**Kick-off: panel-mounted vacuum gauge controller**

Builders of coating and furnace plant need one mains instrument that runs a Pirani head and a hot-cathode ionization head, shows both pressures at once and switches pumps and valves. We plan 2,000 a year.

**Fit.** The bay is 252 x 90 mm in front. The cabinet opening behind it is 218 x 84 mm, with M5 holes on 236 x 78.5 mm. Nothing supports the unit further back. Allow 310 mm behind the panel, sockets included, cable plugs excluded. Mass: 5 kg at most.

**Connections.** Existing head cables end in a four-pole GX16 plug and a four-pole GX20 plug, both with male pins, and a BNC. Mains comes in at an IEC C14 inlet, the host by a nine-pin D-sub. Provide six changeover outputs of 2 A, two 24 V remote inputs and an M4 earth point.

**Measuring.** 1e5 to 1e-5 Pa. The ion head needs 2 A at up to 4 V for its filament, about 170 V on its grid, and grid heating for degassing. At 1e-5 Pa it returns only 0.75 nA.

**Use.** Readable from 2 m. Keys must click and take 1.5 to 3.5 N. The front is wiped with a damp cloth. The mains fuse must change without opening the case.

**Environment and safety.** 230 V ±10%, 50 Hz; 0 to 40 °C; clean rooms, so it may not blow air about. IEC 61010-1 applies, with 6 mm creepage from mains to signal circuits. Fitters lean on these units: take 100 N on top near the rear, and 100 N on the mains plug.

**Money.** Build cost under €300, tooling under €20,000 in all.

We assemble, wire and calibrate in house. Our suppliers cover moulding, casting, machining, sheet metal, extrusion, printing, coil winding, circuit boards, plating and painting.

## Design

**Four kilos hung from a plate**

The cabinet holds this unit only by its front, so I start there. I budget 4.2 kg, which is 41 N acting about 130 mm behind the panel, or 5.4 Nm. A fitter leaning with 100 N near the rear, 240 mm back, adds 24 Nm. The front joint must take about 29 Nm.

One layout is a flat chassis with low turned edges under a deep wrap-round cover. It gives good access, but 15 mm edges would carry the whole overhang. I prefer a deep tray with a shallow lid. Its walls stand 80 mm high, and in bending a wall stiffens with the cube of its height, so each is about 150 times as stiff as a 15 mm edge. The lid then only closes the top.

The tray is 1.2 mm steel with 15 mm flanges at both ends. Six M4 studs in the front plate hold the front flanges. Taking the flange's lower end as the pivot, the studs stand 7, 54 and 65 mm above it, and each top stud pulls 133 N. With only the top and bottom pairs it would be 224 N, so the middle pair stays. A 2 mm steel backing strip lies under the two upper nuts on each side, because the bare flange could take a set there.

An aluminium case would save roughly a kilogram, but the mass limit doesn't ask for it. Steel is cheaper and three times as stiff, so the cost aim settles it.

The case is 210 x 82 mm. The lid's screw heads and washers bring the width to 216 mm, leaving 1 mm a side in the opening. The floor has nothing below it: the transformer's bolt heads sit inside 4 mm ribs pressed up from the sheet.

**Mains iron and a nanoamp in one box**

The instrument needs four isolated supplies: 15 V for the electronics, 6 V for the filament, 6 V for degassing and 170 V for the grid. Together they come to about 63 VA. Switching modules would be lighter, but this is no stock set of outputs, and their noise would sit beside a 0.75 nA signal. A toroid has less stray field, but it is wound through its own hole and has no moulded wall between mains and secondaries. I choose a laminated transformer on a two-chamber bobbin.

The core is EI-84 with a 35 mm stack. Its tongue is 28 x 35 mm, about 940 mm² of iron. With about 850 primary turns, 230 V gives 230 / (4.44 x 50 x 850 x 0.00094) = 1.3 T, and 253 V gives 1.43 T. A 28 mm stack would need about 1,060 turns for the same flux density. In 0.4 mm wire that is 133 mm² of copper in the 175 mm² the primary may fill, too full to wind quickly.

The bobbin's middle cheek stands 3.2 mm above the primary, is 1.2 mm thick and stands 2.9 mm above the outermost secondary. That makes a 7.3 mm path. A 130 °C thermal fuse lies on the primary and in series with it.

The coil hangs 13.9 mm below the core, so 15 mm spacers lift the core off the ribs. The transformer goes on the right, between the front rocker and the rear mains inlet, which keeps mains wiring to one wall. The ion amplifier goes at the left rear, about 155 mm from the core's centre, under a tinned steel can. Its coaxial lead from the BNC is short.

The main board fills most of the remaining floor and carries the rear terminal blocks. Six changeover outputs need 18 poles. I split them into two nine-pole blocks, coded differently so their plugs can't be swapped.

**Nine watts without a fan**

The filament transistor and a regulator shed up to 9 W. I could bolt them to the tray wall, but thin painted steel spreads heat badly and the board would no longer lift out complete. They go on an extruded aluminium sink that stands on the board, 55 mm high with ten vertical fins. The board is notched beneath the fins so air can rise through them.

The side walls have 90 slots, 54 beside the sink and 36 beside the transformer. The floor and lid have no vents, only small notches where the bends need them, so that little can fall out or drop in. I estimate a 30 K rise in the sink, still to be tested.

**A front that wipes clean, without a mould**

Two groups of five 10 mm digits show both pressures; at one part in 250 of the distance, 2 m needs 8 mm. Twelve lamps show states. Moulded key caps would need a tool and leave a gap round every key. I use a polyester film with seven embossed keys over stock switches.

The switch stems stand 0.2 mm above the plate and the film's keys rise 0.3 mm, so a press takes up 0.1 mm and then 0.25 mm of switch travel. Film glued close round a key would be stiff, so the plate has a 22 mm well, 0.5 mm deep, round each stem. I estimate 2.4 to 2.9 N.

The plate is 4 mm aluminium. The digits' red filters sit in 2.5 mm rebates, which leaves a 1.5 mm ledge; a 3 mm plate would leave 0.5 mm. Under the leaning load the plate's upper edge is pulled against the cabinet and its lower edge is pushed away, so each lower M5 screw takes up to 29,400 / 78.5 / 2 = 187 N, 22 mm outboard of the studs. The rocker's pocket leaves only 16.5 mm of full thickness beside the right-hand stud hole, where that is 94 MPa, about half the 190 MPa at which 5052-H32 typically yields.

**Making and building it**

At 2,000 a year I want no press dies or moulds of our own for the case. The tray is turret punched, because that machine makes the slots, ribs and cable-tie bridges as well as the holes. Lid and rear panel are laser cut. All three are bent and powder coated, with earth points masked. The two backing strips are laser cut and zinc plated. The plate is laser cut, milled and anodised. Laminations follow the standard scrapless outline. The film needs a small embossing tool and the sink an extrusion die. Bobbin, switches, displays, inlet, sockets and fasteners are bought.

Clinched nuts, studs and standoffs go in first. The display board is screwed to the plate, then filters, film and rocker are fitted, and the plate is bolted to the tray, with the backing strips under its upper nuts. The wound, welded and varnished transformer is bolted through the floor. The main board follows with its sink, then the rear panel with its sockets already wired. Earth is connected before the mains wiring. After calibration the lid closes with six screws.

**Check against the brief**

- Bay and opening: met. The plate is 250 x 88 mm in a bay of 252 x 90 mm; the case is 216 x 82 mm over its screws in an opening of 218 x 84 mm. The slots match the M5 holes.
- Depth: met, 278 mm to the end of the BNC, where 310 mm is allowed.
- Mass: met on the budget, 4.2 kg against 5 kg.
- Connections: met. GX16, GX20, BNC, C14, D-sub, M4 earth, 18 relay poles and three remote poles are all at the rear. The 2 A rating is to be tested on the board.
- Range, head supplies and the 230 V ±10% tolerance: to be tested with heads.
- Reading from 2 m: met by the rule above.
- Key force and click: to be tested.
- Damp cloth: to be tested, and with a wrung-out cloth only. Each lamp has a 0.3 mm gap round it, and the rocker isn't sealed. This stays open: the lamps must sit lower, under clear film, and the rocker must become a sealed type.
- Mains fuse: met, in a drawer in the inlet.
- 0 to 40 °C: to be tested. No fan, so no blown air.
- Creepage: met in the transformer, at 7.3 mm against 6 mm; the rocker's tabs are 10.8 mm from the display board. The spacing of the relay contacts from signal circuits isn't shown, and must be checked on the main board's layout if they switch mains. Full IEC 61010-1 compliance, with the notches at the floor's corners, is to be tested; if they are too large for a fire enclosure, they need baffles.
- 100 N on top: to be tested, and this is the weak spot. The top stud's 133 N acts 6.2 mm from the wall. On a 12.5 mm width of bare 1.2 mm flange that would be about 275 MPa, which can exceed the yield of DC01, and the flange could take a set. The backing strip reaches to 1.7 mm from the wall, so the flange sees 275 x 1.7 / 6.2 = 75 MPa. The strip itself carries the 243 N of both upper studs at 4.5 mm from their line. On the 14.4 mm of 2 mm steel left beside its holes that is 114 MPa, and DC01 yields from about 140 MPa. The strip also pries on the flange's inner edge, which raises the top stud's pull to 133 x 12 / 7.5 = 213 N, only 24 MPa in an M4 thread.
- 100 N on the mains plug: to be tested.
- Cost and tooling: not costed. Steel, soft-tooled sheet work, standard laminations and film keys serve them. Quotes must still show whether the build stays under €300, and the embossing tool and extrusion die under €20,000.

design.py (build123d, millimetres) builds the pieces and their assembly, and ends with product, the parts list, where each made piece names the folder of its shop programs. Its other words: bodies: what moves as one, the first standing still; joins: how the copies of a body hold; joints: a tree, each at 0 in the pose drawn; holds_by: the pair that keeps a setting, or hand, or load; order: each copy with the way it comes from, and how far; show: about six seconds of the product at work; stands: false if it is held, hung or bolted down; mounted: what a wall, door or bench holds; in_place: wound, tied or threaded where it sits; yearly: how many are made in a year; spec: the ratings, loads, sizes and flows of such a product; harnesses: wires and cables with their ends, holds and runs, cut to length. Part 1 of 2:

FILE: design.py
"""Rack-mount composite vacuum gauge controller: one Pirani channel, one hot-cathode channel, six relays."""
from build123d import *

# Front: places are (x, z)
PLATE_W, PLATE_H, PLATE_T = 250, 88, 4
MID = PLATE_H / 2
SLOT, SLOT_PITCH = (9, 5.5), (236, 78.5)
OVERLAY_H, KEY_R = 69, 1.2
OVERLAY_T, EMBOSS, KEY_DRAFT, KEY_GAP = 0.254, 0.3, 60, 0.1  # 10 mil film
WELL_D, WELL_DEPTH, STEM_HOLE = 22, 0.5, 4.8  # the film is free over each key's well, so a key takes under 3 N
CUT_R = 0.6  # corners of the overlay's openings
WINDOW, WINDOWS = (54, 16), [(x, 57.3) for x in (-54.6, 39.2)]
FILTER, FILTER_T, FILTER_R, FILTER_PLAY, APERTURE = (56, 20), 2, 3, 0.5, (53, 14)
REBATE_DEPTH = FILTER_T + WELL_DEPTH
DIGIT, DIGIT_PITCH, STROKE, SEGMENT, SLANT = (10, 13, 7), 10.5, 1, 4.8, 8
LAMP_D, LAMP_PITCH, LAMP_X, LAMP_Z = 3, 10.4, -77.2, 29
LAMP_EYE, LAMP_HOLE, SPACER_H = 3.6, 4.8, 6
BIG_KEY, BIG_PITCH, BIG_X, BIG_Z = 13, 17.7, 5, 30.8
SMALL_KEY, SMALL_PITCH, SMALL_X, SMALL_Z = 7.8, 9.2, -2.7, 53.7
SWITCH, SWITCH_H, STEM_D, KEY_TRAVEL = (6, 6, 3.5), 10, 3.5, 0.25
ROCKER_AT, BEZEL, PADDLE_W, PADDLE_R, ROCKER_TILT = (89, 32), (15.5, 21.5, 2), 9.8, 7.6, 15
ROCKER_HOLE, ROCKER_LAND, ROCKER_POCKET = (13, 19.2), 2, (18, 23)  # standard 19 x 13 cut-out
ROCKER_D, CATCH, TAB, TAB_PITCH = 12, 0.6, (4.8, 0.8, 7), (7.6, 9)  # tabs to IEC 61210

# Case
BODY_W, BODY_H, BODY_D = 210, 82, 265
SHEET, REAR_T, BEND_R, SKIRT, FLANGE = 1.2, 1.5, 1.2, 15, 15
COVER_LIP, REAR_LIP, RELIEF = (172, 8), (200, 10), (2, 3.5)
CASE_PLAY = 0.4  # room for two coats of powder and the brake's scatter
CORNER = SHEET + BEND_R
BOTTOM, TOP = MID - BODY_H / 2, MID + BODY_H / 2
FLOOR, WALL_TOP, WALL_X = BOTTOM + SHEET, TOP - SHEET - CASE_PLAY, BODY_W / 2 - SHEET - CASE_PLAY  # the cover's bends seat on the walls
COVER_FRONT, BACK = PLATE_T + CASE_PLAY, PLATE_T + BODY_D
TRAY_BACK = BACK - REAR_T
FLANGE_H, FIX_PITCH, ROCKER_NOTCH = 72, (192, 58), (8, 22)
BRACE_Z = 62  # a second pair of upper studs shares the pull of the overhanging case
STRIP, STRIP_SHIFT = (12, 24, 2), 1.5  # backs each front flange under its two upper nuts, and stops short of the bend
WALL_END, FLOOR_END = CORNER + 0.6, 190  # the corners are notched for the brake
COVER_SCREW_Y, COVER_SCREW_Z = (30, 137, 244), 76
VENT, VENT_PITCH, VENT_COUNT, VENT_Y = (16, 3), 7, 18, 112  # in the walls only: the floor is shut against fire
VENT_Z = {-1: (17, 39, 61), 1: (17, 52)}  # rows beside the heat sink and beside the transformer
RIB, RIB_R = (184, 16, 4), 4  # two ribs across the floor carry the transformer
BRIDGE, BRIDGE_Y, BRIDGE_Z = (16, 4, 2.8), (70, 170), 67  # cable tie bridges
FLOOR_EARTHS, PLATE_EARTH = [(86, 182), (50, 42)], (80, 53)
CLEAR, CLINCH = {3: 3.6, 4: 4.8}, 4.2  # holes for screws (ISO 273 coarse, as they lie across bends) and for clinch parts
PAN_HEAD, NUT, WAVE_WASHER, LUG_T = (3, 5.6, 2.4), (7, 3.2), (3.2, 7, 0.5), 0.8
LOCK_WASHER, COVER_WASHER = (4.3, 8, 0.8), (3.2, 6, 0.6)  # their teeth lock the thread and bite into the metal

# Rear panel
REAR_H, REAR_Z = TOP - SHEET - FLOOR - 2 * CASE_PLAY, (TOP - SHEET + FLOOR) / 2
SOCKET_Z = 58
INLET_X, INLET, INLET_PITCH, INLET_FLANGE = 60, (28, 32, 40), 40, 3  # IEC 60320 C14
INLET_PINS = [(-7, 3, 12), (7, 3, 12), (0, 7, 15)]  # x, y, length: earth meets first
INLET_TABS = {"L": (-7, 9), "N": (7, 9), "E": (0, -9)}
COAX_CUPS = {1: (0, 0), 2: (3.6, 0)}
SOCKETS = {"Collector": (-75, 9.5, 0.794), "Pirani": (-45, 16, 1), "Ion": (-12, 20, 1)}  # x, thread, pitch
SOCKET_FLAT, SOCKET_L, SOCKET_COLLAR, CUP_L = 0.85, 9, 2, 4
REAR_EARTH_X, BOND_Z = 18, 72  # the user's earth stud, and above it the one that bonds the panel
SERIAL_X, SERIAL_PITCH, SERIAL_H, SERIAL_HOLE, SERIAL_LOCK, JACK_D = -70, 25, 12.5, (19, 11), 11.7, 2.85  # DE-9, 4-40 UNC
POLE, HEADER_H, HEADER_D, PLUG_D, CODE_KEY = 5.08, 8.6, 12, 8, (1.2, 2)
HEADERS = {"Remote": (-42, 3, ()), "Relay": (62, 9, (1, 4, 7)), "Second relay": (-1, 9, (3, 6, 9))}  # x, poles, coded poles

# Boards
PCB_T, PCB_HOLE, POST = 1.6, 3.2, 10
SWITCH_LIFT = POST + EMBOSS - KEY_GAP - SWITCH_H  # soldered in a jig that levels the stems, whatever each switch's height
PCB_TOP = BOTTOM + POST + PCB_T
MAIN_OUTLINE = [(-99, 38), (17, 38), (17, 205), (99, 205), (99, 252), (88, 252), (88, 266), (-88, 266), (-88, 252), (-99, 252),
                (-99, 160), (-82, 160), (-82, 64), (-99, 64)]  # the notch lets air up through the sink's fins
MAIN_HOLES = [(x, y) for y in (44, 173) for x in (-94, 12)] + [(x, 245) for x in (-94, -31, 31, 94)]
TIES, TIE_PITCH = {"aft": (-9, 208), "fore": (-9, 173)}, 9  # pairs of holes for the ties of the ion head's wires
DISPLAY, DISPLAY_AT = (158, 66), (-7, 45)
RIBBON_X, RIBBON = -64, "+5V GND SCK GND MOSI LATCH BLANK MISO GND +5V"
DISPLAY_HOLES = [(x, z) for z in (16, 74) for x in (-80, 14, 67)]
CAN_AT, CAN_W, CAN_SIDE, CAN_H, CAN_T = (-77, 197), 32, 30.2, 12, 0.3
SMA_AT, SMA_D, SMA_H, SMA_LEGS = (-74, 223), 6.35, 9.5, (5.08, 5.08)
SINK_AT, SINK_H, SINK_BASE, SINK_D, FIN, FIN_PITCH, FINS = (-74, 112), 55, 5, 24, 2.5, 10, 10
SINK_FEET, SINK_TAP, SINK_DRILL = [(-3, -35), (-3, 35)], 8, 10
DEVICES, DEVICE_Z, TAB_T, PAD, BUSH_T = (-20, 20), 18, 1.3, (56, 20, 0.3), 1  # TO-220 cases along the sink

# Transformer on scrapless EI-84 laminations
CORE_AT, LIMB, STACK, CORE_HOLE, CORE_SPACER = (57, 118), 14, 35, 4.8, (4.3, 10, 15)
CORE_Z = FLOOR + RIB[2] + CORE_SPACER[2] + STACK / 2
BOBBIN_WALL, CHEEK, CHEEK_H, CHAMBER = 1, 1.2, 12.4, 19  # creepage from the primary: 3.5 to the core, 7.3 over the middle cheek
BOBBIN_BORE = (2 * LIMB + 0.6, STACK + 1)
WINDINGS = {"Primary": (0, 9.2), "Logic": (0, 1.4), "Filament": (1.4, 4.2), "Degas": (4.2, 7.1), "Grid": (7.1, 9.5)}
LEAD_OUTS, LEAD_PITCH, LEAD_HOLE = {"Grid": -10.5, "Degas": -3.5, "Filament": 3.5, "Logic": 10.5}, 2.6, 2.2
THERMAL_FUSE, FUSE_AT = (6, 7, 2.6), (-3, -7)  # on the primary, and in series with it

ON = (Align.CENTER, Align.CENTER, Align.MIN)
UNDER = (Align.CENTER, Align.CENTER, Align.MAX)


def corners(pitch, centre=(0, 0)):
    return [(centre[0] + i * pitch[0] / 2, centre[1] + j * pitch[1] / 2) for j in (-1, 1) for i in (-1, 1)]


SLOTS, FIXINGS = corners(SLOT_PITCH, (0, MID)), corners(FIX_PITCH, (0, MID))
STUDS = FIXINGS + [(x, BRACE_Z) for x, _ in FIXINGS[:2]]
STRIP_Z = (STUDS[2][1] + BRACE_Z) / 2
NUT_SEATS = [(x, z, PLATE_T + SHEET + STRIP[2] * (z > MID)) for x, z in STUDS]  # x, z, y
CORE_PITCH = (4 * LIMB, 5 * LIMB)
CORE_SCREWS = corners(CORE_PITCH, CORE_AT)
COIL_X = CORE_AT[0] - 1.5 * LIMB + CHAMBER + 1.5 * CHEEK  # the bobbin is pushed home on the tongue
RIB_Y = [y for _, y in CORE_SCREWS[::2]]
INLET_SCREWS = [(INLET_X + i * INLET_PITCH / 2, SOCKET_Z) for i in (-1, 1)]
SINK_SCREWS = [(SINK_AT[0] + x, SINK_AT[1] + y) for x, y in SINK_FEET]
TIE_HOLES = [(x + i * TIE_PITCH / 2, y) for x, y in TIES.values() for i in (-1, 1)]
SERIAL_Z = PCB_TOP + SERIAL_H / 2
JACK_SCREWS = [(SERIAL_X + i * SERIAL_PITCH / 2, SERIAL_Z) for i in (-1, 1)]
ROCKER_TABS = corners(TAB_PITCH)
REBATE = (FILTER[0] + FILTER_PLAY, FILTER[1] + FILTER_PLAY)
DIGITS = [(x + i * DIGIT_PITCH, z) for x, z in WINDOWS for i in range(-2, 3)]
LAMPS = [(LAMP_X + i * LAMP_PITCH, LAMP_Z + j * LAMP_PITCH) for j in (1, 0) for i in (0, 1, 3, 4, 5, 6)]
# Keys: x, z and width
KEYS = {name: (BIG_X + i * BIG_PITCH, BIG_Z, BIG_KEY) for i, name in enumerate(("choice", "up", "down", "escape"))}
KEYS |= {name: (SMALL_X + i * SMALL_PITCH, SMALL_Z + j * SMALL_PITCH, SMALL_KEY)
         for name, i, j in (("full", 0, 1), ("zero plus", 0, 0), ("zero minus", 1, 0))}
STEMS = [(x, z) for x, z, _ in KEYS.values()]


def plate_blank():
    with BuildSketch() as blank:
        with Locations((0, MID)):
            Rectangle(PLATE_W, PLATE_H)
        with Locations(WINDOWS):
            RectangleRounded(*APERTURE, CUT_R, mode=Mode.SUBTRACT)
        with Locations(ROCKER_AT):
            Rectangle(*ROCKER_HOLE, mode=Mode.SUBTRACT)
        with Locations(LAMPS):
            Circle(LAMP_HOLE / 2, mode=Mode.SUBTRACT)
        with Locations(STEMS):
            Circle(STEM_HOLE / 2, mode=Mode.SUBTRACT)
    return blank.sketch


def make_front_plate():
    with BuildPart() as plate:
        with BuildSketch():
            add(plate_blank())
            with Locations(SLOTS):  # for M5 cabinet screws
                SlotOverall(*SLOT, mode=Mode.SUBTRACT)
            for places, d in ((DISPLAY_HOLES, CLINCH), ([*STUDS, PLATE_EARTH], 4)):
                with Locations(places):
                    Circle(d / 2, mode=Mode.SUBTRACT)
        extrude(amount=-PLATE_T)
        with BuildSketch(), Locations(WINDOWS):
            RectangleRounded(*REBATE, FILTER_R)
        extrude(amount=-REBATE_DEPTH, mode=Mode.SUBTRACT)
        with BuildSketch(), Locations(STEMS):
            Circle(WELL_D / 2)
        extrude(amount=-WELL_DEPTH, mode=Mode.SUBTRACT)
        with BuildSketch(Plane.XY.offset(-ROCKER_LAND)), Locations(ROCKER_AT):  # room for the rocker's catches
            RectangleRounded(*ROCKER_POCKET, FILTER_R)
        extrude(amount=-PLATE_T, mode=Mode.SUBTRACT)
    return plate.part


def overlay_blank():
    with BuildSketch() as blank:
        with Locations((0, MID)):
            Rectangle(PLATE_W, OVERLAY_H)
        with Locations(WINDOWS):
            RectangleRounded(*WINDOW, CUT_R, mode=Mode.SUBTRACT)
        with Locations(LAMPS):
            Circle(LAMP_EYE / 2, mode=Mode.SUBTRACT)
        with Locations(ROCKER_AT):
            RectangleRounded(BEZEL[0] + 0.4, BEZEL[1] + 0.4, CUT_R, mode=Mode.SUBTRACT)
    return blank.sketch


def pillows():
    """The embossed keys as solids."""
    with BuildPart() as keys:
        with BuildSketch():
            for x, z, width in KEYS.values():
                with Locations((x, z)):
                    RectangleRounded(width, width, KEY_R)
        extrude(amount=EMBOSS, taper=KEY_DRAFT)
    return keys.part


def make_overlay():
    with BuildPart() as overlay:
        extrude(overlay_blank(), OVERLAY_T)
        with Locations((0, 0, OVERLAY_T)):
            add(pillows())
        add(pillows(), mode=Mode.SUBTRACT)
    return overlay.part


def make_filter():
    with BuildPart() as pane:
        with BuildSketch():
            RectangleRounded(*FILTER, FILTER_R)
        extrude(amount=FILTER_T)
    return pane.part


def channel(width, height, t, r=BEND_R):
    """Section of a sheet bent to a U, standing on its web."""
    with BuildSketch() as section:
        RectangleRounded(width, 2 * height, r + t, align=ON[1:])
        offset(amount=-t, mode=Mode.SUBTRACT)
        Rectangle(width, height, align=ON[1:], mode=Mode.INTERSECT)
    return section.sketch


def ribs():
    """The floor's embossed ribs as solids."""
    length, width, rise = RIB
    with BuildPart() as forms:
        with BuildSketch(Plane.XY.offset(BOTTOM)), Locations([(0, y) for y in RIB_Y]):
            RectangleRounded(length + 2 * rise, width + 2 * rise, RIB_R + rise)
        extrude(amount=rise, taper=45)
    return forms.part


def make_tray():
    length, width, rise = BRIDGE
    with BuildPart() as tray:
        with BuildSketch(Plane.XZ.offset(-PLATE_T - WALL_END)), Locations((0, BOTTOM)):
            add(channel(2 * WALL_X, WALL_TOP - BOTTOM, SHEET))
        extrude(amount=PLATE_T + 2 * WALL_END - TRAY_BACK)
        with Locations((0, (PLATE_T + TRAY_BACK) / 2, BOTTOM)):
            Box(FLOOR_END, TRAY_BACK - PLATE_T, SHEET, align=ON)
        with Locations((0, 0, SHEET)):
            add(ribs())
        add(ribs(), mode=Mode.SUBTRACT)
        # End flanges for the front plate and the rear panel
        with BuildSketch(Plane.XY.offset(MID)), Locations((0, (PLATE_T + TRAY_BACK) / 2)):
            RectangleRounded(2 * WALL_X, TRAY_BACK - PLATE_T, CORNER)
            RectangleRounded(2 * (WALL_X - SHEET), TRAY_BACK - PLATE_T - 2 * SHEET, BEND_R, mode=Mode.SUBTRACT)
            Rectangle(2 * (WALL_X - FLANGE), BODY_D, mode=Mode.SUBTRACT)
        extrude(amount=FLANGE_H / 2, both=True)
        with Locations((WALL_X - FLANGE, PLATE_T, ROCKER_AT[1])):
            Box(2 * ROCKER_NOTCH[0], 2 * SHEET, ROCKER_NOTCH[1], mode=Mode.SUBTRACT)
        for y, places, d in ((PLATE_T + SHEET, STUDS, CLEAR[4]), (TRAY_BACK, FIXINGS, CLINCH)):
            with BuildSketch(Plane.XZ.offset(-y)), Locations(places):
                Circle(d / 2)
            extrude(amount=SHEET, mode=Mode.SUBTRACT)
        with BuildSketch(Plane.YZ):
            with Locations([(y, COVER_SCREW_Z) for y in COVER_SCREW_Y]):
                Circle(CLINCH / 2)
        extrude(amount=WALL_X, both=True, mode=Mode.SUBTRACT)
        for side, rows in VENT_Z.items():
            with BuildSketch(Plane.YZ), Locations([(VENT_Y, z) for z in rows]), GridLocations(VENT_PITCH, 0, VENT_COUNT, 1):
                SlotOverall(*VENT, rotation=90)
            extrude(amount=side * WALL_X, mode=Mode.SUBTRACT)
        with BuildSketch(Plane.XY.offset(BOTTOM)):
            for places, d in ((MAIN_HOLES, CLINCH), (CORE_SCREWS, CLEAR[4]), (FLOOR_EARTHS, 4)):
                with Locations(places):
                    Circle(d / 2)
        extrude(amount=SHEET + RIB[2], mode=Mode.SUBTRACT)
        for x, mode in ((WALL_X - SHEET, Mode.ADD), (WALL_X, Mode.SUBTRACT)):
            with BuildSketch(Plane.XY.offset(BRIDGE_Z)), Locations([(x, y) for y in BRIDGE_Y]):
                Trapezoid(length, rise, 45, rotation=90, align=ON[1:])
            extrude(amount=width / 2, both=True, mode=mode)
    return tray.part


def make_backing_strip():
    """About the middle of its two studs, with the wider side toward the flange's free edge."""
    with BuildPart() as strip:
        with BuildSketch():
            with Locations((STRIP_SHIFT, 0)):
                RectangleRounded(*STRIP[:2], 1)
            with GridLocations(0, STUDS[2][1] - BRACE_Z, 1, 2):
                Circle(CLEAR[4] / 2, mode=Mode.SUBTRACT)
        extrude(amount=STRIP[2])
    return strip.part


def make_cover():
    with BuildPart() as cover:
        with BuildSketch(Plane.XZ.offset(-COVER_FRONT)):
            add(channel(BODY_W, SKIRT, SHEET), rotation=180)
        extrude(amount=COVER_FRONT - BACK)
        fillet(cover.edges().filter_by(Axis.X).group_by(Axis.Z)[0], 2)
        # A lip between two reliefs stiffens the front edge
        with Locations((0, COVER_FRONT)):
            Box(COVER_LIP[0] + 2 * RELIEF[0], 2 * RELIEF[1], SHEET, align=UNDER, mode=Mode.SUBTRACT)
        with BuildSketch(Plane.YZ), Locations((COVER_FRONT + RELIEF[1], 0)):
            add(channel(2 * RELIEF[1], COVER_LIP[1], SHEET), rotation=180)
            Rectangle(RELIEF[1], COVER_LIP[1], align=Align.MAX, mode=Mode.INTERSECT)
        extrude(amount=COVER_LIP[0] / 2, both=True)
        with BuildSketch(Plane.YZ), Locations([(y, COVER_SCREW_Z - TOP) for y in COVER_SCREW_Y]):
            Circle(CLEAR[3] / 2)
        extrude(amount=BODY_W, both=True, mode=Mode.SUBTRACT)
    return cover.part


def flatted(d):
    """A round with one flat, which keeps a socket from turning."""
    with BuildSketch() as section:
        Circle(d / 2)
        with Locations((0, d - SOCKET_FLAT)):
            Rectangle(d, d, mode=Mode.SUBTRACT)
    return section.sketch


def rear_openings():
    with BuildSketch() as openings:
        for places, d in ((FIXINGS + JACK_SCREWS, CLEAR[3]), (INLET_SCREWS, CLINCH), ([(REAR_EARTH_X, z) for z in (SOCKET_Z, BOND_Z)], 4)):
            with Locations(places):
                Circle(d / 2)
        for x, d, _ in SOCKETS.values():
            with Locations((x, SOCKET_Z)):
                add(flatted(d + 0.2))
        with Locations((INLET_X, SOCKET_Z)):
            RectangleRounded(INLET[0] + 0.4, INLET[1] + 0.4, 2)
        with Locations((SERIAL_X, SERIAL_Z)):
            RectangleRounded(*SERIAL_HOLE, 3)
        for x, poles, _ in HEADERS.values():
            with Locations((x, PCB_TOP + HEADER_H / 2)):
                RectangleRounded(poles * POLE + 3, HEADER_H + 1, 0.6)
    return openings.sketch


def make_rear_panel():
    with BuildPart() as panel:
        with BuildSketch(), Locations((0, REAR_Z)):
            RectangleRounded(2 * WALL_X, REAR_H - 2 * RELIEF[1], REAR_T)
        extrude(amount=REAR_T)
        with BuildSketch(Plane.YZ), Locations((REAR_Z, 0)):  # the lips run on past the screws
            add(channel(REAR_H, REAR_LIP[1], REAR_T))
        extrude(amount=REAR_LIP[0] / 2, both=True)
        extrude(rear_openings(), REAR_T, mode=Mode.SUBTRACT)
    return panel.part


def make_main_board():
    with BuildPart() as board:
        with BuildSketch() as outline:
            Polygon(*MAIN_OUTLINE, align=None)
            fillet(outline.vertices(), 2)
            with Locations(MAIN_HOLES + SINK_SCREWS + TIE_HOLES + [(x, TRAY_BACK - SERIAL_LOCK) for x, _ in JACK_SCREWS]):
                Circle(PCB_HOLE / 2, mode=Mode.SUBTRACT)
            with Locations(SMA_AT, *corners(SMA_LEGS, SMA_AT)):  # for the collector jack
                Circle(1.7 / 2, mode=Mode.SUBTRACT)
        extrude(amount=PCB_T)
    return board.part


def make_display_board():
    with BuildPart() as board:
        with BuildSketch():
            with Locations(DISPLAY_AT):
                RectangleRounded(*DISPLAY, 2)
            with Locations(DISPLAY_HOLES):
                Circle(PCB_HOLE / 2, mode=Mode.SUBTRACT)
        extrude(amount=PCB_T)
    return board.part


def sink_profile():
    with BuildSketch() as profile:
        Rectangle(SINK_BASE, (FINS - 1) * FIN_PITCH + FIN, align=(Align.MAX, Align.CENTER))
        with GridLocations(0, FIN_PITCH, 1, FINS):
            Rectangle(SINK_D, FIN, align=(Align.MAX, Align.CENTER))
        fillet(profile.vertices(), 1)
    return profile.sketch


def make_heat_sink():
    with BuildPart() as sink:
        extrude(sink_profile(), SINK_H)
        with BuildSketch(Plane.YZ), Locations([(y, DEVICE_Z) for y in DEVICES]):
            Circle(3 / 2)
        extrude(amount=-SINK_BASE, mode=Mode.SUBTRACT)
        with Locations(SINK_FEET):
            Cylinder(3 / 2, SINK_TAP, align=ON, mode=Mode.SUBTRACT)
            Cylinder(2.5 / 2, SINK_DRILL, align=ON, mode=Mode.SUBTRACT)
    return sink.part


def make_insulating_pad():
    with BuildPart() as pad:
        with BuildSketch():
            with Locations((0, -4)):
                RectangleRounded(*PAD[:2], 1)
            with Locations([(y, 0) for y in DEVICES]):
                Circle(PCB_HOLE / 2, mode=Mode.SUBTRACT)
        extrude(amount=PAD[2])
    return pad.part


def make_shield_can():
    with BuildPart() as can:
        for plane in (Plane.XZ, Plane.YZ):
            with BuildSketch(plane):
                add(channel(CAN_W, CAN_H, CAN_T, CAN_T))
            extrude(amount=CAN_SIDE / 2, both=True)
    return can.part


def laminations(start, end):
    """The part of the EI outline between two places along the coil's axis."""
    with BuildPart() as stack:
        with BuildSketch():
            with Locations(((start + end) / 2, 0)):
                Rectangle(end - start, 6 * LIMB)
            with GridLocations(0, 3 * LIMB, 1, 2):
                Rectangle(3 * LIMB, LIMB, mode=Mode.SUBTRACT)
            with Locations(corners(CORE_PITCH)):
                Circle(CORE_HOLE / 2, mode=Mode.SUBTRACT)
        extrude(amount=STACK / 2, both=True)
    return stack.part


def make_e_stack():
    return laminations(-2.5 * LIMB, 1.5 * LIMB)


def make_i_stack():
    return laminations(1.5 * LIMB, 2.5 * LIMB)


def coil_outline(build):
    """Width, height and corner radius of the coil at this build over the bobbin."""
    r = BOBBIN_WALL + build
    return BOBBIN_BORE[0] + 2 * r, BOBBIN_BORE[1] + 2 * r, r


def lead_out(name):
    """Where a secondary's two leads pass the bobbin's cheek."""
    return LEAD_OUTS[name], coil_outline(WINDINGS[name][1] - 0.2)[1] / 2


def make_winding(name):  # with its wrap of polyester tape, under which its stranded leads are anchored
    inner, outer = WINDINGS[name]
    with BuildPart() as winding:
        with BuildSketch():
            RectangleRounded(*coil_outline(outer))
            RectangleRounded(*coil_outline(inner), mode=Mode.SUBTRACT)
        extrude(amount=CHAMBER)
    return winding.part


# Bought parts
def make_bobbin():
    with BuildPart() as bobbin:
        with BuildSketch(*[Plane.XY.offset(i * (CHAMBER + CHEEK)) for i in (-1, 0, 1)]):
            RectangleRounded(*coil_outline(CHEEK_H)[:2], 4)
        extrude(amount=CHEEK / 2, both=True)
        with BuildSketch(Plane.XY.offset(-CHAMBER - CHEEK)), Locations([lead_out(name) for name in LEAD_OUTS]):
            SlotCenterToCenter(LEAD_PITCH, LEAD_HOLE)  # the primary's cheeks stay whole
        extrude(amount=CHEEK / 2, both=True, mode=Mode.SUBTRACT)
        with BuildSketch():
            RectangleRounded(*coil_outline(0))
        extrude(amount=CHAMBER + 1.5 * CHEEK, both=True)
        Box(*BOBBIN_BORE, 3 * LIMB, mode=Mode.SUBTRACT)
    return bobbin.part


def make_thermal_fuse():
    with BuildPart() as fuse:
        Box(*THERMAL_FUSE, align=ON)
    return fuse.part


def make_segments():
    """The light guides of a digit: seven bars and the point, cast on one back."""
    with BuildPart() as guides:
        with BuildSketch(Plane.XY.offset(DIGIT[2])):
            up = Vector(0, SEGMENT).rotate(Axis.Z, -SLANT)
            with Locations(-up, (0, 0), up):
                SlotOverall(SEGMENT - 0.7, STROKE)
            with Locations(-up / 2, up / 2), GridLocations(SEGMENT, 0, 2, 1):
                SlotOverall(SEGMENT - 0.7, STROKE, rotation=90 - SLANT)
            with Locations((3.7, -SEGMENT)):
                Circle(0.7)
        extrude(amount=-1)
        with Locations((0, 0, DIGIT[2] - 1)):
            Box(DIGIT[0] - 1, DIGIT[1] - 1, 1, align=UNDER)
    return guides.part


def make_digit():
    with BuildPart() as digit:
        Box(*DIGIT, align=ON)
        add(make_segments(), mode=Mode.SUBTRACT)
    return digit.part


def make_lamp():
    with BuildPart() as lamp:
        Cylinder(1.9, 1, align=ON)
        Cylinder(LAMP_D / 2, 3.8, align=ON)
        with Locations((0, 0, 3.8)):
            Sphere(LAMP_D / 2)
        with Locations((0, 0, -SPACER_H)), GridLocations(2.54, 0, 2, 1):  # leads down to their stops
            Box(0.5, 0.5, SPACER_H, align=ON)
            Box(0.5, 0.9, 1, align=ON)
    return lamp.part


def make_ring(bore, outside, height):
    with BuildPart() as ring:
        Cylinder(outside / 2, height, align=ON)
        Hole(bore / 2)
    return ring.part


def make_key_switch():
    with BuildPart() as body:
        Box(*SWITCH, align=ON)
        with GridLocations(SWITCH[0] - 0.5, 4.5, 2, 2):
            Box(0.5, 1, SWITCH_LIFT, align=UNDER)
        with Locations((0, 0, SWITCH[2])):
            Hole(STEM_D / 2 + 0.05, 2 + KEY_TRAVEL)
    return body.part


def make_key_stem():
    with BuildPart() as stem:
        with BuildSketch(Plane.XY.offset(SWITCH[2] - 2)):
            Circle(STEM_D / 2)
        extrude(amount=SWITCH_H - SWITCH[2] + 2)
    return stem.part


def make_rocker_body():
    end = ROCKER_HOLE[1] / 2 - 0.1
    with BuildPart() as body:
        Box(*BEZEL, align=ON)
        chamfer(body.edges().group_by(Axis.Z)[-1], 0.5)
        Box(ROCKER_HOLE[0] - 0.2, 2 * end, ROCKER_D, align=UNDER)
        with BuildSketch(Plane.YZ):  # catches
            Polygon((end, -ROCKER_LAND), (end, -ROCKER_LAND - 5), (end + CATCH, -ROCKER_LAND), align=None)
            mirror(about=Plane.YZ)
        extrude(amount=3, both=True)
        Box(PADDLE_W + 0.4, 2 * PADDLE_R + 0.4, 8, mode=Mode.SUBTRACT)
        with Locations([(x, y, -ROCKER_D) for x, y in ROCKER_TABS]):
            Box(*TAB, align=UNDER)
    return body.part


def make_rocker_paddle():
    with BuildPart() as paddle:
        with BuildSketch(Plane.YZ) as side:
            Circle(PADDLE_R)
            Rectangle(2 * PADDLE_R, PADDLE_R, align=ON[1:], mode=Mode.INTERSECT)
            with Locations((0, 28.2)):  # hollow for the finger
                Circle(25, mode=Mode.SUBTRACT)
            fillet(side.vertices().group_by(Axis.Y)[-1], 0.3)
        extrude(amount=PADDLE_W / 2, both=True)
        Cylinder(1, PADDLE_W + 0.4, rotation=(0, 90, 0))
    return paddle.part


def make_power_device():  # TO-220, about its screw hole
    with BuildPart() as device:
        with Locations((0, -5)):
            Box(10, 15.6, TAB_T, align=ON)
        with Locations((0, -8.2)):
            Box(10, 9.2, 4.5, align=ON)
        with Locations((0, 3 - DEVICE_Z, 2.8)), GridLocations(2.54, 0, 3, 1):
            Box(1.4, 6, 0.6)
        Hole(1.9)
    return device.part


def make_bush():
    with BuildPart() as bush:
        Cylinder(3, BUSH_T, align=ON)
        Cylinder(1.85, TAB_T, align=UNDER)
        Hole(1.55)
    return bush.part


def make_inlet():
    with BuildPart() as inlet:
        with BuildSketch():
            RectangleRounded(INLET[0] + 3, INLET[1] + 3, 3)
            SlotCenterToCenter(INLET_PITCH, 10)
            with GridLocations(INLET_PITCH, 0, 2, 1):
                Circle(CLEAR[3] / 2, mode=Mode.SUBTRACT)
        extrude(amount=INLET_FLANGE)
        with BuildSketch():
            RectangleRounded(*INLET[:2], 2)
        extrude(amount=-INLET[2])
        with BuildSketch(Plane.XY.offset(INLET_FLANGE)) as mouth:
            with Locations((0, 5)):
                Rectangle(24.5, 16.5)
            chamfer(mouth.vertices().group_by(Axis.Y)[-1], 4.5)
        extrude(amount=-17, mode=Mode.SUBTRACT)
        with BuildSketch(Plane.XY.offset(INLET_FLANGE)), Locations((0, -10)):  # seam of the fuse drawer
            Rectangle(25, 9)
            Rectangle(24, 8, mode=Mode.SUBTRACT)
        extrude(amount=-2, mode=Mode.SUBTRACT)
        for x, y, length in INLET_PINS:
            with Locations((x, y, INLET_FLANGE - 17)):
                Box(2, 4, length, align=ON)
        with Locations([(x, y, -INLET[2]) for x, y in INLET_TABS.values()]):
            Box(*TAB, align=UNDER)
    return inlet.part


def socket_pins(d):
    """Four of five places on a circle; the key stands over the fifth."""
    return [tuple(Vector(0, 0.22 * d).rotate(Axis.Z, 72 * i))[:2] for i in range(1, 5)]


def make_head_socket(d):  # GX socket: the plug's shell enters the groove, and its ring screws onto the barrel
    with BuildPart() as socket:
        extrude(flatted(d), -SOCKET_L)
        Cylinder(d / 2 + 1.5, SOCKET_COLLAR, align=ON)
        Cylinder(d / 2, SOCKET_L, align=ON)
        add(make_ring(d - 5.5, d - 3, SOCKET_L), mode=Mode.SUBTRACT)
        with Locations((0, (d - 3) / 2)):  # key
            Cylinder(1, SOCKET_L, align=ON)
        with Locations(socket_pins(d)):  # solder cups, and female contacts that no finger reaches
            Cylinder(1, SOCKET_L + CUP_L, align=UNDER)
            Cylinder(0.8, SOCKET_L, align=ON, mode=Mode.SUBTRACT)
    return socket.part


def make_collector_socket():  # BNC jack to IEC 61169-8
    with BuildPart() as socket:
        extrude(flatted(SOCKETS["Collector"][1]), -SOCKET_L)
        Cylinder(12.7 / 2, 2, align=ON)
        Cylinder(9.6 / 2, 13, align=ON)
        with Locations((0, 0, 9)):
            Cylinder(1, 11, rotation=(0, 90, 0))
        with Locations((0, 0, 4.6)):
            add(make_ring(4.7, 8.3, 8.4), mode=Mode.SUBTRACT)
        with Locations(*COAX_CUPS.values()):
            Cylinder(0.8, SOCKET_L + CUP_L, align=UNDER)
        with Locations((0, 0, 13)):
            Hole(0.7, 6)
    return socket.part


def make_collector_jack():
    with BuildPart() as jack:
        Box(SMA_D, SMA_D, 1.6, align=ON)
        Cylinder(SMA_D / 2 - 0.05, SMA_H, align=ON)
        with Locations((0, 0, SMA_H)):
            CounterBoreHole(0.47, 2.3, 1.9, 5)
    return jack.part


def make_serial_socket():
    with BuildPart() as socket:
        Box(30.8, SERIAL_H, 14.5, align=UNDER)
        with BuildSketch() as shell:
            Trapezoid(17.2, 7.9, 80, rotation=180)
            fillet(shell.vertices(), 2.5)
        extrude(amount=6)
        with Locations([(i * 2.77 / 2, 1.42 if i % 2 == 0 else -1.42, 6) for i in range(-4, 5)]):
            Hole(0.55, 5)
        with GridLocations(SERIAL_PITCH, 0, 2, 1):
            Hole(JACK_D / 2, 6)
    return socket.part


def make_jack_screw():
    with BuildPart() as screw:
        add(make_nut(JACK_D, 4.75, 4.8))
        Cylinder(JACK_D / 2 + 0.1, 1, align=ON)
        Cylinder(JACK_D / 2, 6, align=UNDER)
    return screw.part


def code_places(name):
    """Where a header has keys and its plug grooves, so that no other plug enters."""
    _, poles, coded = HEADERS[name]
    return [((pole - (poles + 1) / 2) * POLE, 0.9 - HEADER_H / 2) for pole in coded]


def make_header(name):
    poles = HEADERS[name][1]
    with BuildPart() as header:
        Box(poles * POLE + 2, HEADER_H, HEADER_D, align=UNDER)
        Box(poles * POLE + 0.2, HEADER_H - 1.8, PLUG_D, align=UNDER, mode=Mode.SUBTRACT)
        with Locations((0, 0, -1)), GridLocations(POLE, 0, poles, 1):
            Cylinder(0.55, PLUG_D, align=UNDER)
        for at in code_places(name):
            with Locations(at):
                Box(*CODE_KEY, PLUG_D, align=UNDER)
    return header.part


def make_plug(name):
    poles = HEADERS[name][1]
    with BuildPart() as plug:
        Box(poles * POLE, HEADER_H - 2, PLUG_D, align=UNDER)
        for at in code_places(name):
            with Locations(at):
                Box(CODE_KEY[0] + 0.4, CODE_KEY[1] + 0.4, PLUG_D, align=UNDER, mode=Mode.SUBTRACT)
        with GridLocations(POLE, 0, poles, 1):  # sprung contacts grip the header's pins
            Hole(0.53)
        with Locations((0, 3.2)):
            Box(poles * POLE, 15, 10, align=ON)
        with Locations((0, 0, 10)), GridLocations(POLE, 0, poles, 1):  # wire entries
            Box(3, 4, 7, align=UNDER, mode=Mode.SUBTRACT)
        with Locations((0, 10, 5)), GridLocations(POLE, 0, poles, 1):  # screw wells
            Cylinder(1.9, 6, rotation=(90, 0, 0), mode=Mode.SUBTRACT)
    return plug.part


def make_screw(length):
    d, across, height = PAN_HEAD
    with BuildPart() as screw:
        Cylinder(across / 2, height, align=ON)
        fillet(screw.edges().sort_by(Axis.Z)[-1], height / 2)
        Cylinder(d / 2, length, align=UNDER)
        with Locations((0, 0, height)), PolarLocations(0, 2, angular_range=180):
            Box(d, d / 4, height, mode=Mode.SUBTRACT)
    return screw.part


def make_cap_screw(length):  # M4
    with BuildPart() as screw:
        Cylinder(7 / 2, 4, align=ON)
        Cylinder(4 / 2, length, align=UNDER)
        with BuildSketch(Plane.XY.offset(4)):
            RegularPolygon(3 / 2, 6, major_radius=False)
        extrude(amount=-2, mode=Mode.SUBTRACT)
    return screw.part


def make_nut(d, flats, height):
    with BuildPart() as nut:
        with BuildSketch():
            RegularPolygon(flats / 2, 6, major_radius=False)
            Circle(d / 2, mode=Mode.SUBTRACT)
        extrude(amount=height)
    return nut.part


def make_clinch_nut():
    with BuildPart() as nut:
        Cylinder(6.3 / 2, 1.5, align=ON)
        Cylinder(CLINCH / 2, 0.9, align=UNDER)
        Hole(3 / 2)
    return nut.part


def make_stud():
    with BuildPart() as stud:
        Cylinder(4 / 2, 12, align=ON)
    return stud.part


def front(x=0, z=0, out=0):
    """A place on the plate's face, z toward the user."""
    return Location((x, -out, z), (90, 0, 0))


def rear(x, z, out=0):
    """A place on the rear panel's outer face, z away from the case."""
    return Plane((x, BACK + out, z), x_dir=(-1, 0, 0), z_dir=(0, 1, 0)).location


def on_sink(along, out):
    return Plane.YZ.location * Pos(SINK_AT[1] + along, PCB_TOP + DEVICE_Z, SINK_AT[0] + out)


def on_primary(x, y, up=0):
    """A point over the middle of the primary's upper face."""
    return Vector(COIL_X + (CHEEK + CHAMBER) / 2 + x, CORE_AT[1] + y, CORE_Z + coil_outline(WINDINGS["Primary"][1])[1] / 2 + up)

if __name__ == "__main__":
    pane, digit, segments, lamp, switch, stem = make_filter(), make_digit(), make_segments(), make_lamp(), make_key_switch(), make_key_stem()
    short_screw, long_screw, core_screw = make_screw(6), make_screw(8), make_cap_screw(60)
    stud, clinch_nut, nut = make_stud(), make_clinch_nut(), make_nut(4, *NUT)
    device, bush, lock_washer = make_power_device(), make_bush(), make_ring(*LOCK_WASHER)
    core = Pos(*CORE_AT, CORE_Z)
    coil = Pos(COIL_X, CORE_AT[1], CORE_Z) * Plane.YZ.location
    skirts = [Location((i * BODY_W / 2, y, COVER_SCREW_Z), (0, 90 * i, 0)) for i in (-1, 1) for y in COVER_SCREW_Y]
    wired = [*(Pos(x, y, FLOOR) for x, y in FLOOR_EARTHS), front(REAR_EARTH_X, BOND_Z, -TRAY_BACK), rear(*PLATE_EARTH, -BODY_D)]
    earths = [*wired, rear(REAR_EARTH_X, SOCKET_Z)]
    socket_x = {name: size[0] for name, size in SOCKETS.items()}
    header_at = {name: rear(size[0], PCB_TOP + HEADER_H / 2) for name, size in HEADERS.items()}
    assembly = Compound(children=[
        Pos() * make_tray(),  # Tray-1
        Pos(0, 0, TOP) * make_cover(),  # Cover-1
        front(out=-BACK) * make_rear_panel(),  # Rear panel-1
        front() * make_front_plate(),  # Front plate-1
        front() * make_overlay(),  # Overlay-1
        *[front(x, z, -REBATE_DEPTH) * pane for x, z in WINDOWS],  # Filter
        front(out=-POST - PCB_T) * make_display_board(),  # Display board-1
        *[front(x, z, -POST) * digit for x, z in DIGITS],  # Digit
        *[front(x, z, -POST) * segments for x, z in DIGITS],  # LED segments
        *[front(x, z, -POST) * make_ring(3.2, 4.2, SPACER_H) for x, z in LAMPS],  # Spacer
        *[front(x, z, SPACER_H - POST) * lamp for x, z in LAMPS],  # Lamp
        *[front(x, z, SWITCH_LIFT - POST) * switch for x, z in STEMS],  # Key switch
        *[front(x, z, SWITCH_LIFT - POST) * stem for x, z in STEMS],  # Key stem
        front(*ROCKER_AT) * make_rocker_body(),  # Rocker body-1
        front(*ROCKER_AT) * Rot(ROCKER_TILT, 0, 0) * make_rocker_paddle(),  # Rocker paddle-1
        Pos(0, 0, PCB_TOP - PCB_T) * make_main_board(),  # Main board-1
        Pos(*SINK_AT, PCB_TOP) * make_heat_sink(),  # Heat sink-1
        on_sink(0, 0) * make_insulating_pad(),  # Insulating pad-1
        on_sink(DEVICES[0], PAD[2]) * device,  # Pass transistor-1
        on_sink(DEVICES[1], PAD[2]) * device,  # Regulator-1
        *[on_sink(y, PAD[2] + TAB_T) * bush for y in DEVICES],  # Insulating bush
        Location((*CAN_AT, PCB_TOP + CAN_H), (180, 0, 0)) * make_shield_can(),  # Shield can-1
        rear(SERIAL_X, SERIAL_Z, -REAR_T) * make_serial_socket(),  # Serial socket-1
        Pos(*SMA_AT, PCB_TOP) * make_collector_jack(),  # Collector jack-1
        header_at["Remote"] * make_header("Remote"),  # Remote header-1
        header_at["Relay"] * make_header("Relay"),  # Relay header-1
        header_at["Second relay"] * make_header("Second relay"),  # Second relay header-1
        header_at["Remote"] * make_plug("Remote"),  # Remote plug-1
        header_at["Relay"] * make_plug("Relay"),  # Relay plug-1
        header_at["Second relay"] * make_plug("Second relay"),  # Second relay plug-1
        core * make_e_stack(),  # E stack-1
        core * make_i_stack(),  # I stack-1
        coil * make_bobbin(),  # Bobbin-1
        coil * Pos(0, 0, CHEEK / 2) * make_winding("Primary"),  # Primary winding-1
        coil * Pos(0, 0, -CHEEK / 2 - CHAMBER) * make_winding("Logic"),  # Logic winding-1
        coil * Pos(0, 0, -CHEEK / 2 - CHAMBER) * make_winding("Filament"),  # Filament winding-1
        coil * Pos(0, 0, -CHEEK / 2 - CHAMBER) * make_winding("Degas"),  # Degas winding-1
        coil * Pos(0, 0, -CHEEK / 2 - CHAMBER) * make_winding("Grid"),  # Grid winding-1
        Pos(on_primary(*FUSE_AT)) * make_thermal_fuse(),  # Thermal fuse-1
        rear(INLET_X, SOCKET_Z) * make_inlet(),  # Mains inlet-1
        rear(socket_x["Collector"], SOCKET_Z) * make_collector_socket(),  # Collector socket-1
        rear(socket_x["Pirani"], SOCKET_Z) * make_head_socket(SOCKETS["Pirani"][1]),  # Pirani socket-1
        rear(socket_x["Ion"], SOCKET_Z) * make_head_socket(SOCKETS["Ion"][1]),  # Ion socket-1
        front(socket_x["Collector"], SOCKET_Z, -TRAY_BACK) * make_nut(SOCKETS["Collector"][1], 13, 2.5),  # Collector nut-1
        front(socket_x["Pirani"], SOCKET_Z, -TRAY_BACK) * make_nut(SOCKETS["Pirani"][1], 19, 3),  # Pirani nut-1
        front(socket_x["Ion"], SOCKET_Z, -TRAY_BACK) * make_nut(SOCKETS["Ion"][1], 24, 3),  # Ion nut-1
        *[rear(x, z) * make_jack_screw() for x, z in JACK_SCREWS],  # Jack screw
        *[front(x, z, -POST) * make_ring(3, CLINCH, POST) for x, z in DISPLAY_HOLES],  # Front standoff
        *[Pos(x, y, BOTTOM) * make_ring(3, CLINCH, POST) for x, y in MAIN_HOLES],  # Floor standoff
        *[Pos(x, y, FLOOR + RIB[2]) * make_ring(*CORE_SPACER) for x, y in CORE_SCREWS],  # Core standoff
        *[rear(x, z, -BACK) * stud for x, z in STUDS],  # Plate stud
        *[rear(i * FIX_PITCH[0] / 2, STRIP_Z, PLATE_T + SHEET - BACK) * Rot(0, 0, 90 - 90 * i) * make_backing_strip() for i in (-1, 1)],  # Backing strip
        *[rear(x, z, y - BACK) * lock_washer for x, z, y in NUT_SEATS],  # Plate washer
        *[rear(x, z, y + LOCK_WASHER[2] - BACK) * nut for x, z, y in NUT_SEATS],  # Plate nut
        *[place * Pos(0, 0, -t) * stud for place, t in zip(earths, (SHEET, SHEET, REAR_T, PLATE_T, REAR_T))],  # Earth stud
        *[place * lock_washer for place in earths],  # Earth washer
        *[place * Pos(0, 0, LOCK_WASHER[2] + LUG_T) * nut for place in wired],  # Earth nut
        rear(REAR_EARTH_X, SOCKET_Z, LOCK_WASHER[2]) * nut,  # Earth nut-5
        *[Location((i * (WALL_X - SHEET), y, COVER_SCREW_Z), (0, -90 * i, 0)) * clinch_nut for i in (-1, 1) for y in COVER_SCREW_Y],  # Wall nut
        *[front(x, z, SHEET - TRAY_BACK) * clinch_nut for x, z in FIXINGS],  # Flange nut
        *[front(x, z, -TRAY_BACK) * clinch_nut for x, z in INLET_SCREWS],  # Inlet nut
        *[place * make_ring(*COVER_WASHER) for place in skirts],  # Cover washer
        *[place * Pos(0, 0, COVER_WASHER[2]) * short_screw for place in skirts],  # Cover screw
        *[rear(x, z) * short_screw for x, z in FIXINGS],  # Rear screw
        *[rear(x, z, POST + PCB_T - BACK) * short_screw for x, z in DISPLAY_HOLES],  # Front screw
        *[Pos(x, y, PCB_TOP) * short_screw for x, y in MAIN_HOLES],  # Floor screw
        *[rear(x, z, INLET_FLANGE) * long_screw for x, z in INLET_SCREWS],  # Inlet screw
        *[on_sink(y, PAD[2] + TAB_T + BUSH_T) * make_ring(*WAVE_WASHER) for y in DEVICES],  # Device washer
        *[on_sink(y, PAD[2] + TAB_T + BUSH_T + WAVE_WASHER[2]) * long_screw for y in DEVICES],  # Device screw
        *[Location((x, y, PCB_TOP - PCB_T), (180, 0, 0)) * long_screw for x, y in SINK_SCREWS],  # Sink screw
        *[Pos(x, y, CORE_Z + STACK / 2) * lock_washer for x, y in CORE_SCREWS],  # Core washer
        *[Pos(x, y, CORE_Z + STACK / 2 + LOCK_WASHER[2]) * nut for x, y in CORE_SCREWS],  # Core nut
        *[Location((x, y, BOTTOM + RIB[2]), (180, 0, 0)) * core_screw for x, y in CORE_SCREWS],  # Core screw
    ])

UP, DOWN, LEFT, RIGHT, FORE, AFT = (0, 0, 1), (0, 0, -1), (-1, 0, 0), (1, 0, 0), (0, -1, 0), (0, 1, 0)


def copies(name, last, first=1):
    return [f"{name}-{i}" for i in range(first, last + 1)]


def made(name, material, finish, **more):
    return {name: {"folder": name.lower().replace(" ", "_"), "material": material, "finish": finish, **more}}


def bought(what, material, finish, **more):
    return {"bought": what, "material": material, "finish": finish, **more}


def thread(male, d, pitch, start, end, x=0):
    return {"male": male, "d": d, "pitch": pitch, "from": [x, 0, start], "to": [x, 0, end]}


def put(names, way, travel=30):
    return {"put": [names] if isinstance(names, str) else names, "from": way, "travel": travel}


def joined(names, to, how):
    return [[name, to, how] for name in names]


def terminals(copy, by, place, pins, depth, out):
    """A harness end on the tabs or cups of a bought part."""
    points = {str(pin): (place * Pos(x, y, -depth)).position for pin, (x, y) in pins.items()}
    return {"on": copy, "by": by, "at": sum(points.values(), Vector()) / len(points), "out": out, "pins": points}


def leads(name):
    across, up = lead_out(name)
    at = (COIL_X - CHAMBER - CHEEK / 2, CORE_AT[1] + across, CORE_Z + up)
    return {"on": f"{name} winding-1", "by": "lead", "at": at, "out": LEFT, "row": AFT, "pitch": LEAD_PITCH}


def primary_lead(x, y):
    return {"on": "Primary winding-1", "by": "lead", "at": on_primary(x, y, THERMAL_FUSE[2] / 2), "out": FORE}


def fuse_lead(way):
    at = on_primary(FUSE_AT[0], FUSE_AT[1] + way * THERMAL_FUSE[1] / 2, THERMAL_FUSE[2] / 2)
    return {"on": "Thermal fuse-1", "by": "lead", "at": at, "out": (0, way, 0)}


def on_main(ref, **more):
    return {"board": "Main board-1", "ref": ref, **more}


def secondary(name, ref, length, pins, size, amps):
    return {"name": f"{name} leads", "after": "Floor screw-1", "ends": {"coil": leads(name), "plug": on_main(ref, fitted_in_place=True)},
            "runs": [["coil", length, "plug"]],
            "wires": [[net, f"coil.{i}", f"plug.{pin}", size, amps] for i, (net, pin) in enumerate(pins.items(), 1)]}


def head_wires(name, ref, way, wires, **more):
    """Soldered to the socket on the bench, and plugged in once the rear panel is on."""
    x, d, _ = SOCKETS[name]
    socket = terminals(f"{name} socket-1", "solder", rear(x, SOCKET_Z), dict(enumerate(socket_pins(d), 1)), SOCKET_L + CUP_L, FORE)
    return {"name": f"{name} head", "after": f"{name} nut-1", "ends": {"socket": socket, "plug": on_main(ref, after="Rear screw-1")},
            "runs": [{"via": ["socket", *way, "plug"], "cover": "sleeve"}], **more,
            "wires": [[net, f"socket.{i}", f"plug.{pin}", size, amps] for i, (net, pin, size, amps) in enumerate(wires, 1)]}


def inlet_tabs(poles):
    return terminals("Mains inlet-1", "spade 4.8", rear(INLET_X, SOCKET_Z), {p: INLET_TABS[p] for p in poles}, INLET[2] + TAB[2], FORE)


def lug(stud, foot, axis, out):
    """A ring lug on the washer of an earth stud."""
    return {"on": f"Earth stud-{stud}", "by": "ring M4", "at": Vector(foot) + Vector(axis) * LOCK_WASHER[2], "out": out, "row": axis}


OVER_CORE = (CORE_AT[0] + 2 * LIMB, CORE_AT[1] - 24, BRIDGE_Z + 7)  # the primary's leads pass clear of the core's screw
HARNESSES = [  # the user wires the relay and remote plugs
    {"name": "Earth", "after": "Earth washer-1",
     "ends": {"inlet": inlet_tabs("E"), "tray": lug(1, (*FLOOR_EARTHS[0], FLOOR), UP, LEFT),
              "panel": lug(3, (REAR_EARTH_X, TRAY_BACK, BOND_Z), FORE, DOWN)},
     "runs": [["inlet", 80, "tray"], ["inlet", 125, "panel"]],
     "wires": [["PE", "inlet.E", f"{stud}.1", "0.75 mm2 green-yellow"] for stud in ("tray", "panel")]},
    {"name": "Plate earth", "after": "Earth washer-1",
     "ends": {"tray": lug(2, (*FLOOR_EARTHS[1], FLOOR), UP, RIGHT), "plate": lug(4, front(*PLATE_EARTH, -PLATE_T).position, AFT, UP)},
     "runs": [["tray", 105, "plate"]], "wires": [["PE", "tray.1", "plate.1", "0.75 mm2 green-yellow"]]},
    {"name": "Mains", "after": "Earth nut-1",
     "ends": {"inlet": inlet_tabs("LN"), "fuse": fuse_lead(-1), "coil": primary_lead(-FUSE_AT[0], -LIMB),
              "rocker": terminals("Rocker body-1", "spade 4.8", front(*ROCKER_AT), dict(enumerate(ROCKER_TABS, 1)), ROCKER_D + TAB[2], AFT)},
     "holds": {name: {"tie": "Tray-1", "at": (WALL_X - SHEET - BRIDGE[2] - 3, y, BRIDGE_Z), "along": FORE} for name, y in zip(("fore", "aft"), BRIDGE_Y)},
     "runs": [{"via": ["inlet", 60, "aft", 101, "fore", 60, "rocker"], "cover": "sleeve"}, ["fuse", 62, OVER_CORE, "fore"], ["coil", 54, OVER_CORE, "fore"]],
     "wires": [[net, start, end, f"0.75 mm2 {colour}", 0.4] for net, start, end, colour in (
         ("L", "inlet.L", "rocker.1", "brown"), ("N", "inlet.N", "rocker.2", "blue"),
         ("L1", "rocker.3", "fuse.1", "brown"), ("N1", "rocker.4", "coil.1", "blue"))]},
    {"name": "Fuse link", "after": "Thermal fuse-1", "ends": {"fuse": fuse_lead(1), "coil": primary_lead(FUSE_AT[0], LIMB)},
     "runs": [["fuse", 18, "coil"]], "wires": [["L2", "fuse.1", "coil.1", "0.75 mm2 brown", 0.4]]},
    secondary("Grid", "J1", 88, {"HVA": 1, "HVB": 3}, "AWG24 red", 0.02),
    secondary("Degas", "J2", 70, {"DA": 1, "DB": 3}, "AWG20 orange", 4),
    secondary("Filament", "J3", 60, {"FA": 1, "FB": 2}, "AWG20 white", 3.7),
    secondary("Logic", "J4", 70, {"ACA": 1, "ACB": 2}, "AWG22 grey", 0.9),
    head_wires("Ion", "J5", [72, "aft", 36, "fore", 110],
               [("GRID", 1, "AWG20 red", 4), ("GRID2", 2, "AWG20 orange", 4), ("FIL", 4, "AWG20 white", 2.2), ("FILRET", 5, "AWG20 black", 2.2)],
               holds={name: {"tie": "Main board-1", "at": (*at, PCB_TOP + 3), "along": FORE, "after": "Rear screw-1"} for name, at in TIES.items()}),
    head_wires("Pirani", "J7", [65], [("WIRE", 1, "AWG24 red", 0.06), ("GND", 2, "AWG24 black", 0.06), ("COMP", 3, "AWG24 white", 0.01), ("GND", 4, "AWG24 grey", 0.01)]),
    {"name": "Collector lead", "after": "Collector nut-1",
     "ends": {"socket": terminals("Collector socket-1", "solder", rear(SOCKETS["Collector"][0], SOCKET_Z), COAX_CUPS, SOCKET_L + CUP_L, FORE),
              "plug": {"on": "Collector jack-1", "by": "SMA", "at": (*SMA_AT, PCB_TOP + SMA_H), "out": UP, "after": "Rear screw-1"}},
     "runs": [["socket", 46, "plug"]],
     "cables": [{"kind": "PTFE coax RG178", "d": 1.8, "from": "socket", "to": "plug",
                 "cores": [["COLLECTOR", "1", "1", "white", 0], ["GND", "2", "2", "black", 0]]}]},
    {"name": "Display ribbon", "after": "Floor screw-1",
     "ends": {"main": on_main("J9", exit=FORE), "display": {"board": "Display board-1", "ref": "J1", "exit": DOWN}},
     "runs": [["main", 70, "display"]],
     "cables": [{"kind": "ribbon 10-way", "from": "main", "to": "display",
                 "cores": [[net, str(pin), str(pin), "grey", 0.1] for pin, net in enumerate(RIBBON.split(), 1)]}]},
]
PLATE_CLINCHED = [*copies("Plate stud", 6), *copies("Front standoff", 6), "Earth stud-4"]
POWER_DEVICES = ["Pass transistor-1", "Regulator-1"]
BOARD_SOCKETS = ["Serial socket-1", "Collector jack-1", *(f"{name} header-1" for name in HEADERS)]
PLUGS = [f"{name} plug-1" for name in HEADERS]
DIGIT_UNIT = "seven-segment LED digit 10 mm red, common cathode"
SWITCH_UNIT = f"tactile switch 6 x 6 x {SWITCH_H}, 1 N"
ROCKER_UNIT = "snap-in rocker switch, two poles, 250 V 6 A"

product = {
    "name": "Composite vacuum gauge controller",
    "yearly": 2000,
    "pieces": {
        **made("Front plate", "aluminium 5052-H32", "#c2c0c1 anodised aluminium"),
        **made("Overlay", "PET", "#dedede plastic", flexible=True),  # hard-coated polyester, with no adhesive over wells and rebates
        **made("Filter", "acrylic", "#50080c clear"),
        **made("Cover", "steel DC01", "#dedede paint"),
        **made("Tray", "steel DC01", "#dedede paint"),
        **made("Rear panel", "steel DC01", "#dedede paint"),
        **made("Backing strip", "steel DC01", "zinc steel"),
        **made("Main board", "FR4", "green"),
        **made("Display board", "FR4", "green"),
        **made("Heat sink", "aluminium 6063-T6", "black anodised aluminium"),
        **made("Insulating pad", "silicone", "grey rubber"),  # on glass cloth, filled to conduct 3 W/mK
        **made("Shield can", "steel DC01", "tin"),
        **made("E stack", "electrical steel M400-50A", "steel"),
        **made("I stack", "electrical steel M400-50A", "steel"),
        **{k: v for name in WINDINGS for k, v in made(f"{name} winding", "copper winding", "copper").items()},
        "Bobbin": bought("two-chamber coil former EI-84 x 35", "PA6-GF30 V0", "black plastic"),
        "Thermal fuse": bought("thermal fuse 130 C, 250 V 2 A, with insulated leads", "bakelite", "black plastic"),
        "Core standoff": bought("steel spacer 10 x 15 for M4", "free-cutting steel 11SMnPb30", "zinc steel"),
        "Digit": bought(DIGIT_UNIT, "PC", "black plastic"),
        "LED segments": bought(DIGIT_UNIT, "cast epoxy", "#ff1020 plastic"),
        "Lamp": bought("LED lamp 3 mm red", "cast epoxy", "#b01018 plastic"),
        "Spacer": bought("nylon spacer 4.2 x 6", "PA6", "black plastic"),
        "Key switch": bought(SWITCH_UNIT, "PA6", "black plastic"),
        "Key stem": bought(SWITCH_UNIT, "PA6", "black plastic"),
        "Rocker body": bought(ROCKER_UNIT, "PA6 V0", "black plastic"),
        "Rocker paddle": bought(ROCKER_UNIT, "PA6 V0", "black plastic"),
        # The watts of these two are the most that they shed into the sink without end, at 253 V
        "Pass transistor": bought("MOSFET transistor IRLZ44N TO-220, 8 W", "epoxy moulding compound", "black plastic"),
        "Regulator": bought("regulator L7805 TO-220, 1 W", "epoxy moulding compound", "black plastic"),
        "Insulating bush": bought("TO-220 shoulder washer", "PPS-GF40", "white plastic"),
        "Mains inlet": bought("IEC C14 inlet with filter and fuse T0.5A 5 x 20, 250 V", "PA6 V0", "black plastic", grams=55),
        "Collector socket": bought("BNC bulkhead jack", "brass C360", "nickel", threads=[thread(True, *SOCKETS["Collector"][1:], 0, -SOCKET_L)]),
        **{f"{name} socket": bought(f"circular panel socket GX{d}, reverse gender, 4 poles", "brass C360", "nickel",
                                    threads=[thread(True, d, pitch, SOCKET_L, -SOCKET_L)])  # for the plug's ring outside, and the nut inside
           for name, (_, d, pitch) in SOCKETS.items() if name != "Collector"},
        **{f"{name} nut": bought(f"panel nut {d} x {pitch}", "brass C360", "nickel", threads=[thread(False, d, pitch, 0, 3)])
           for name, (_, d, pitch) in SOCKETS.items()},
        "Collector jack": bought("SMA jack, straight, for boards", "brass C360", "nickel"),
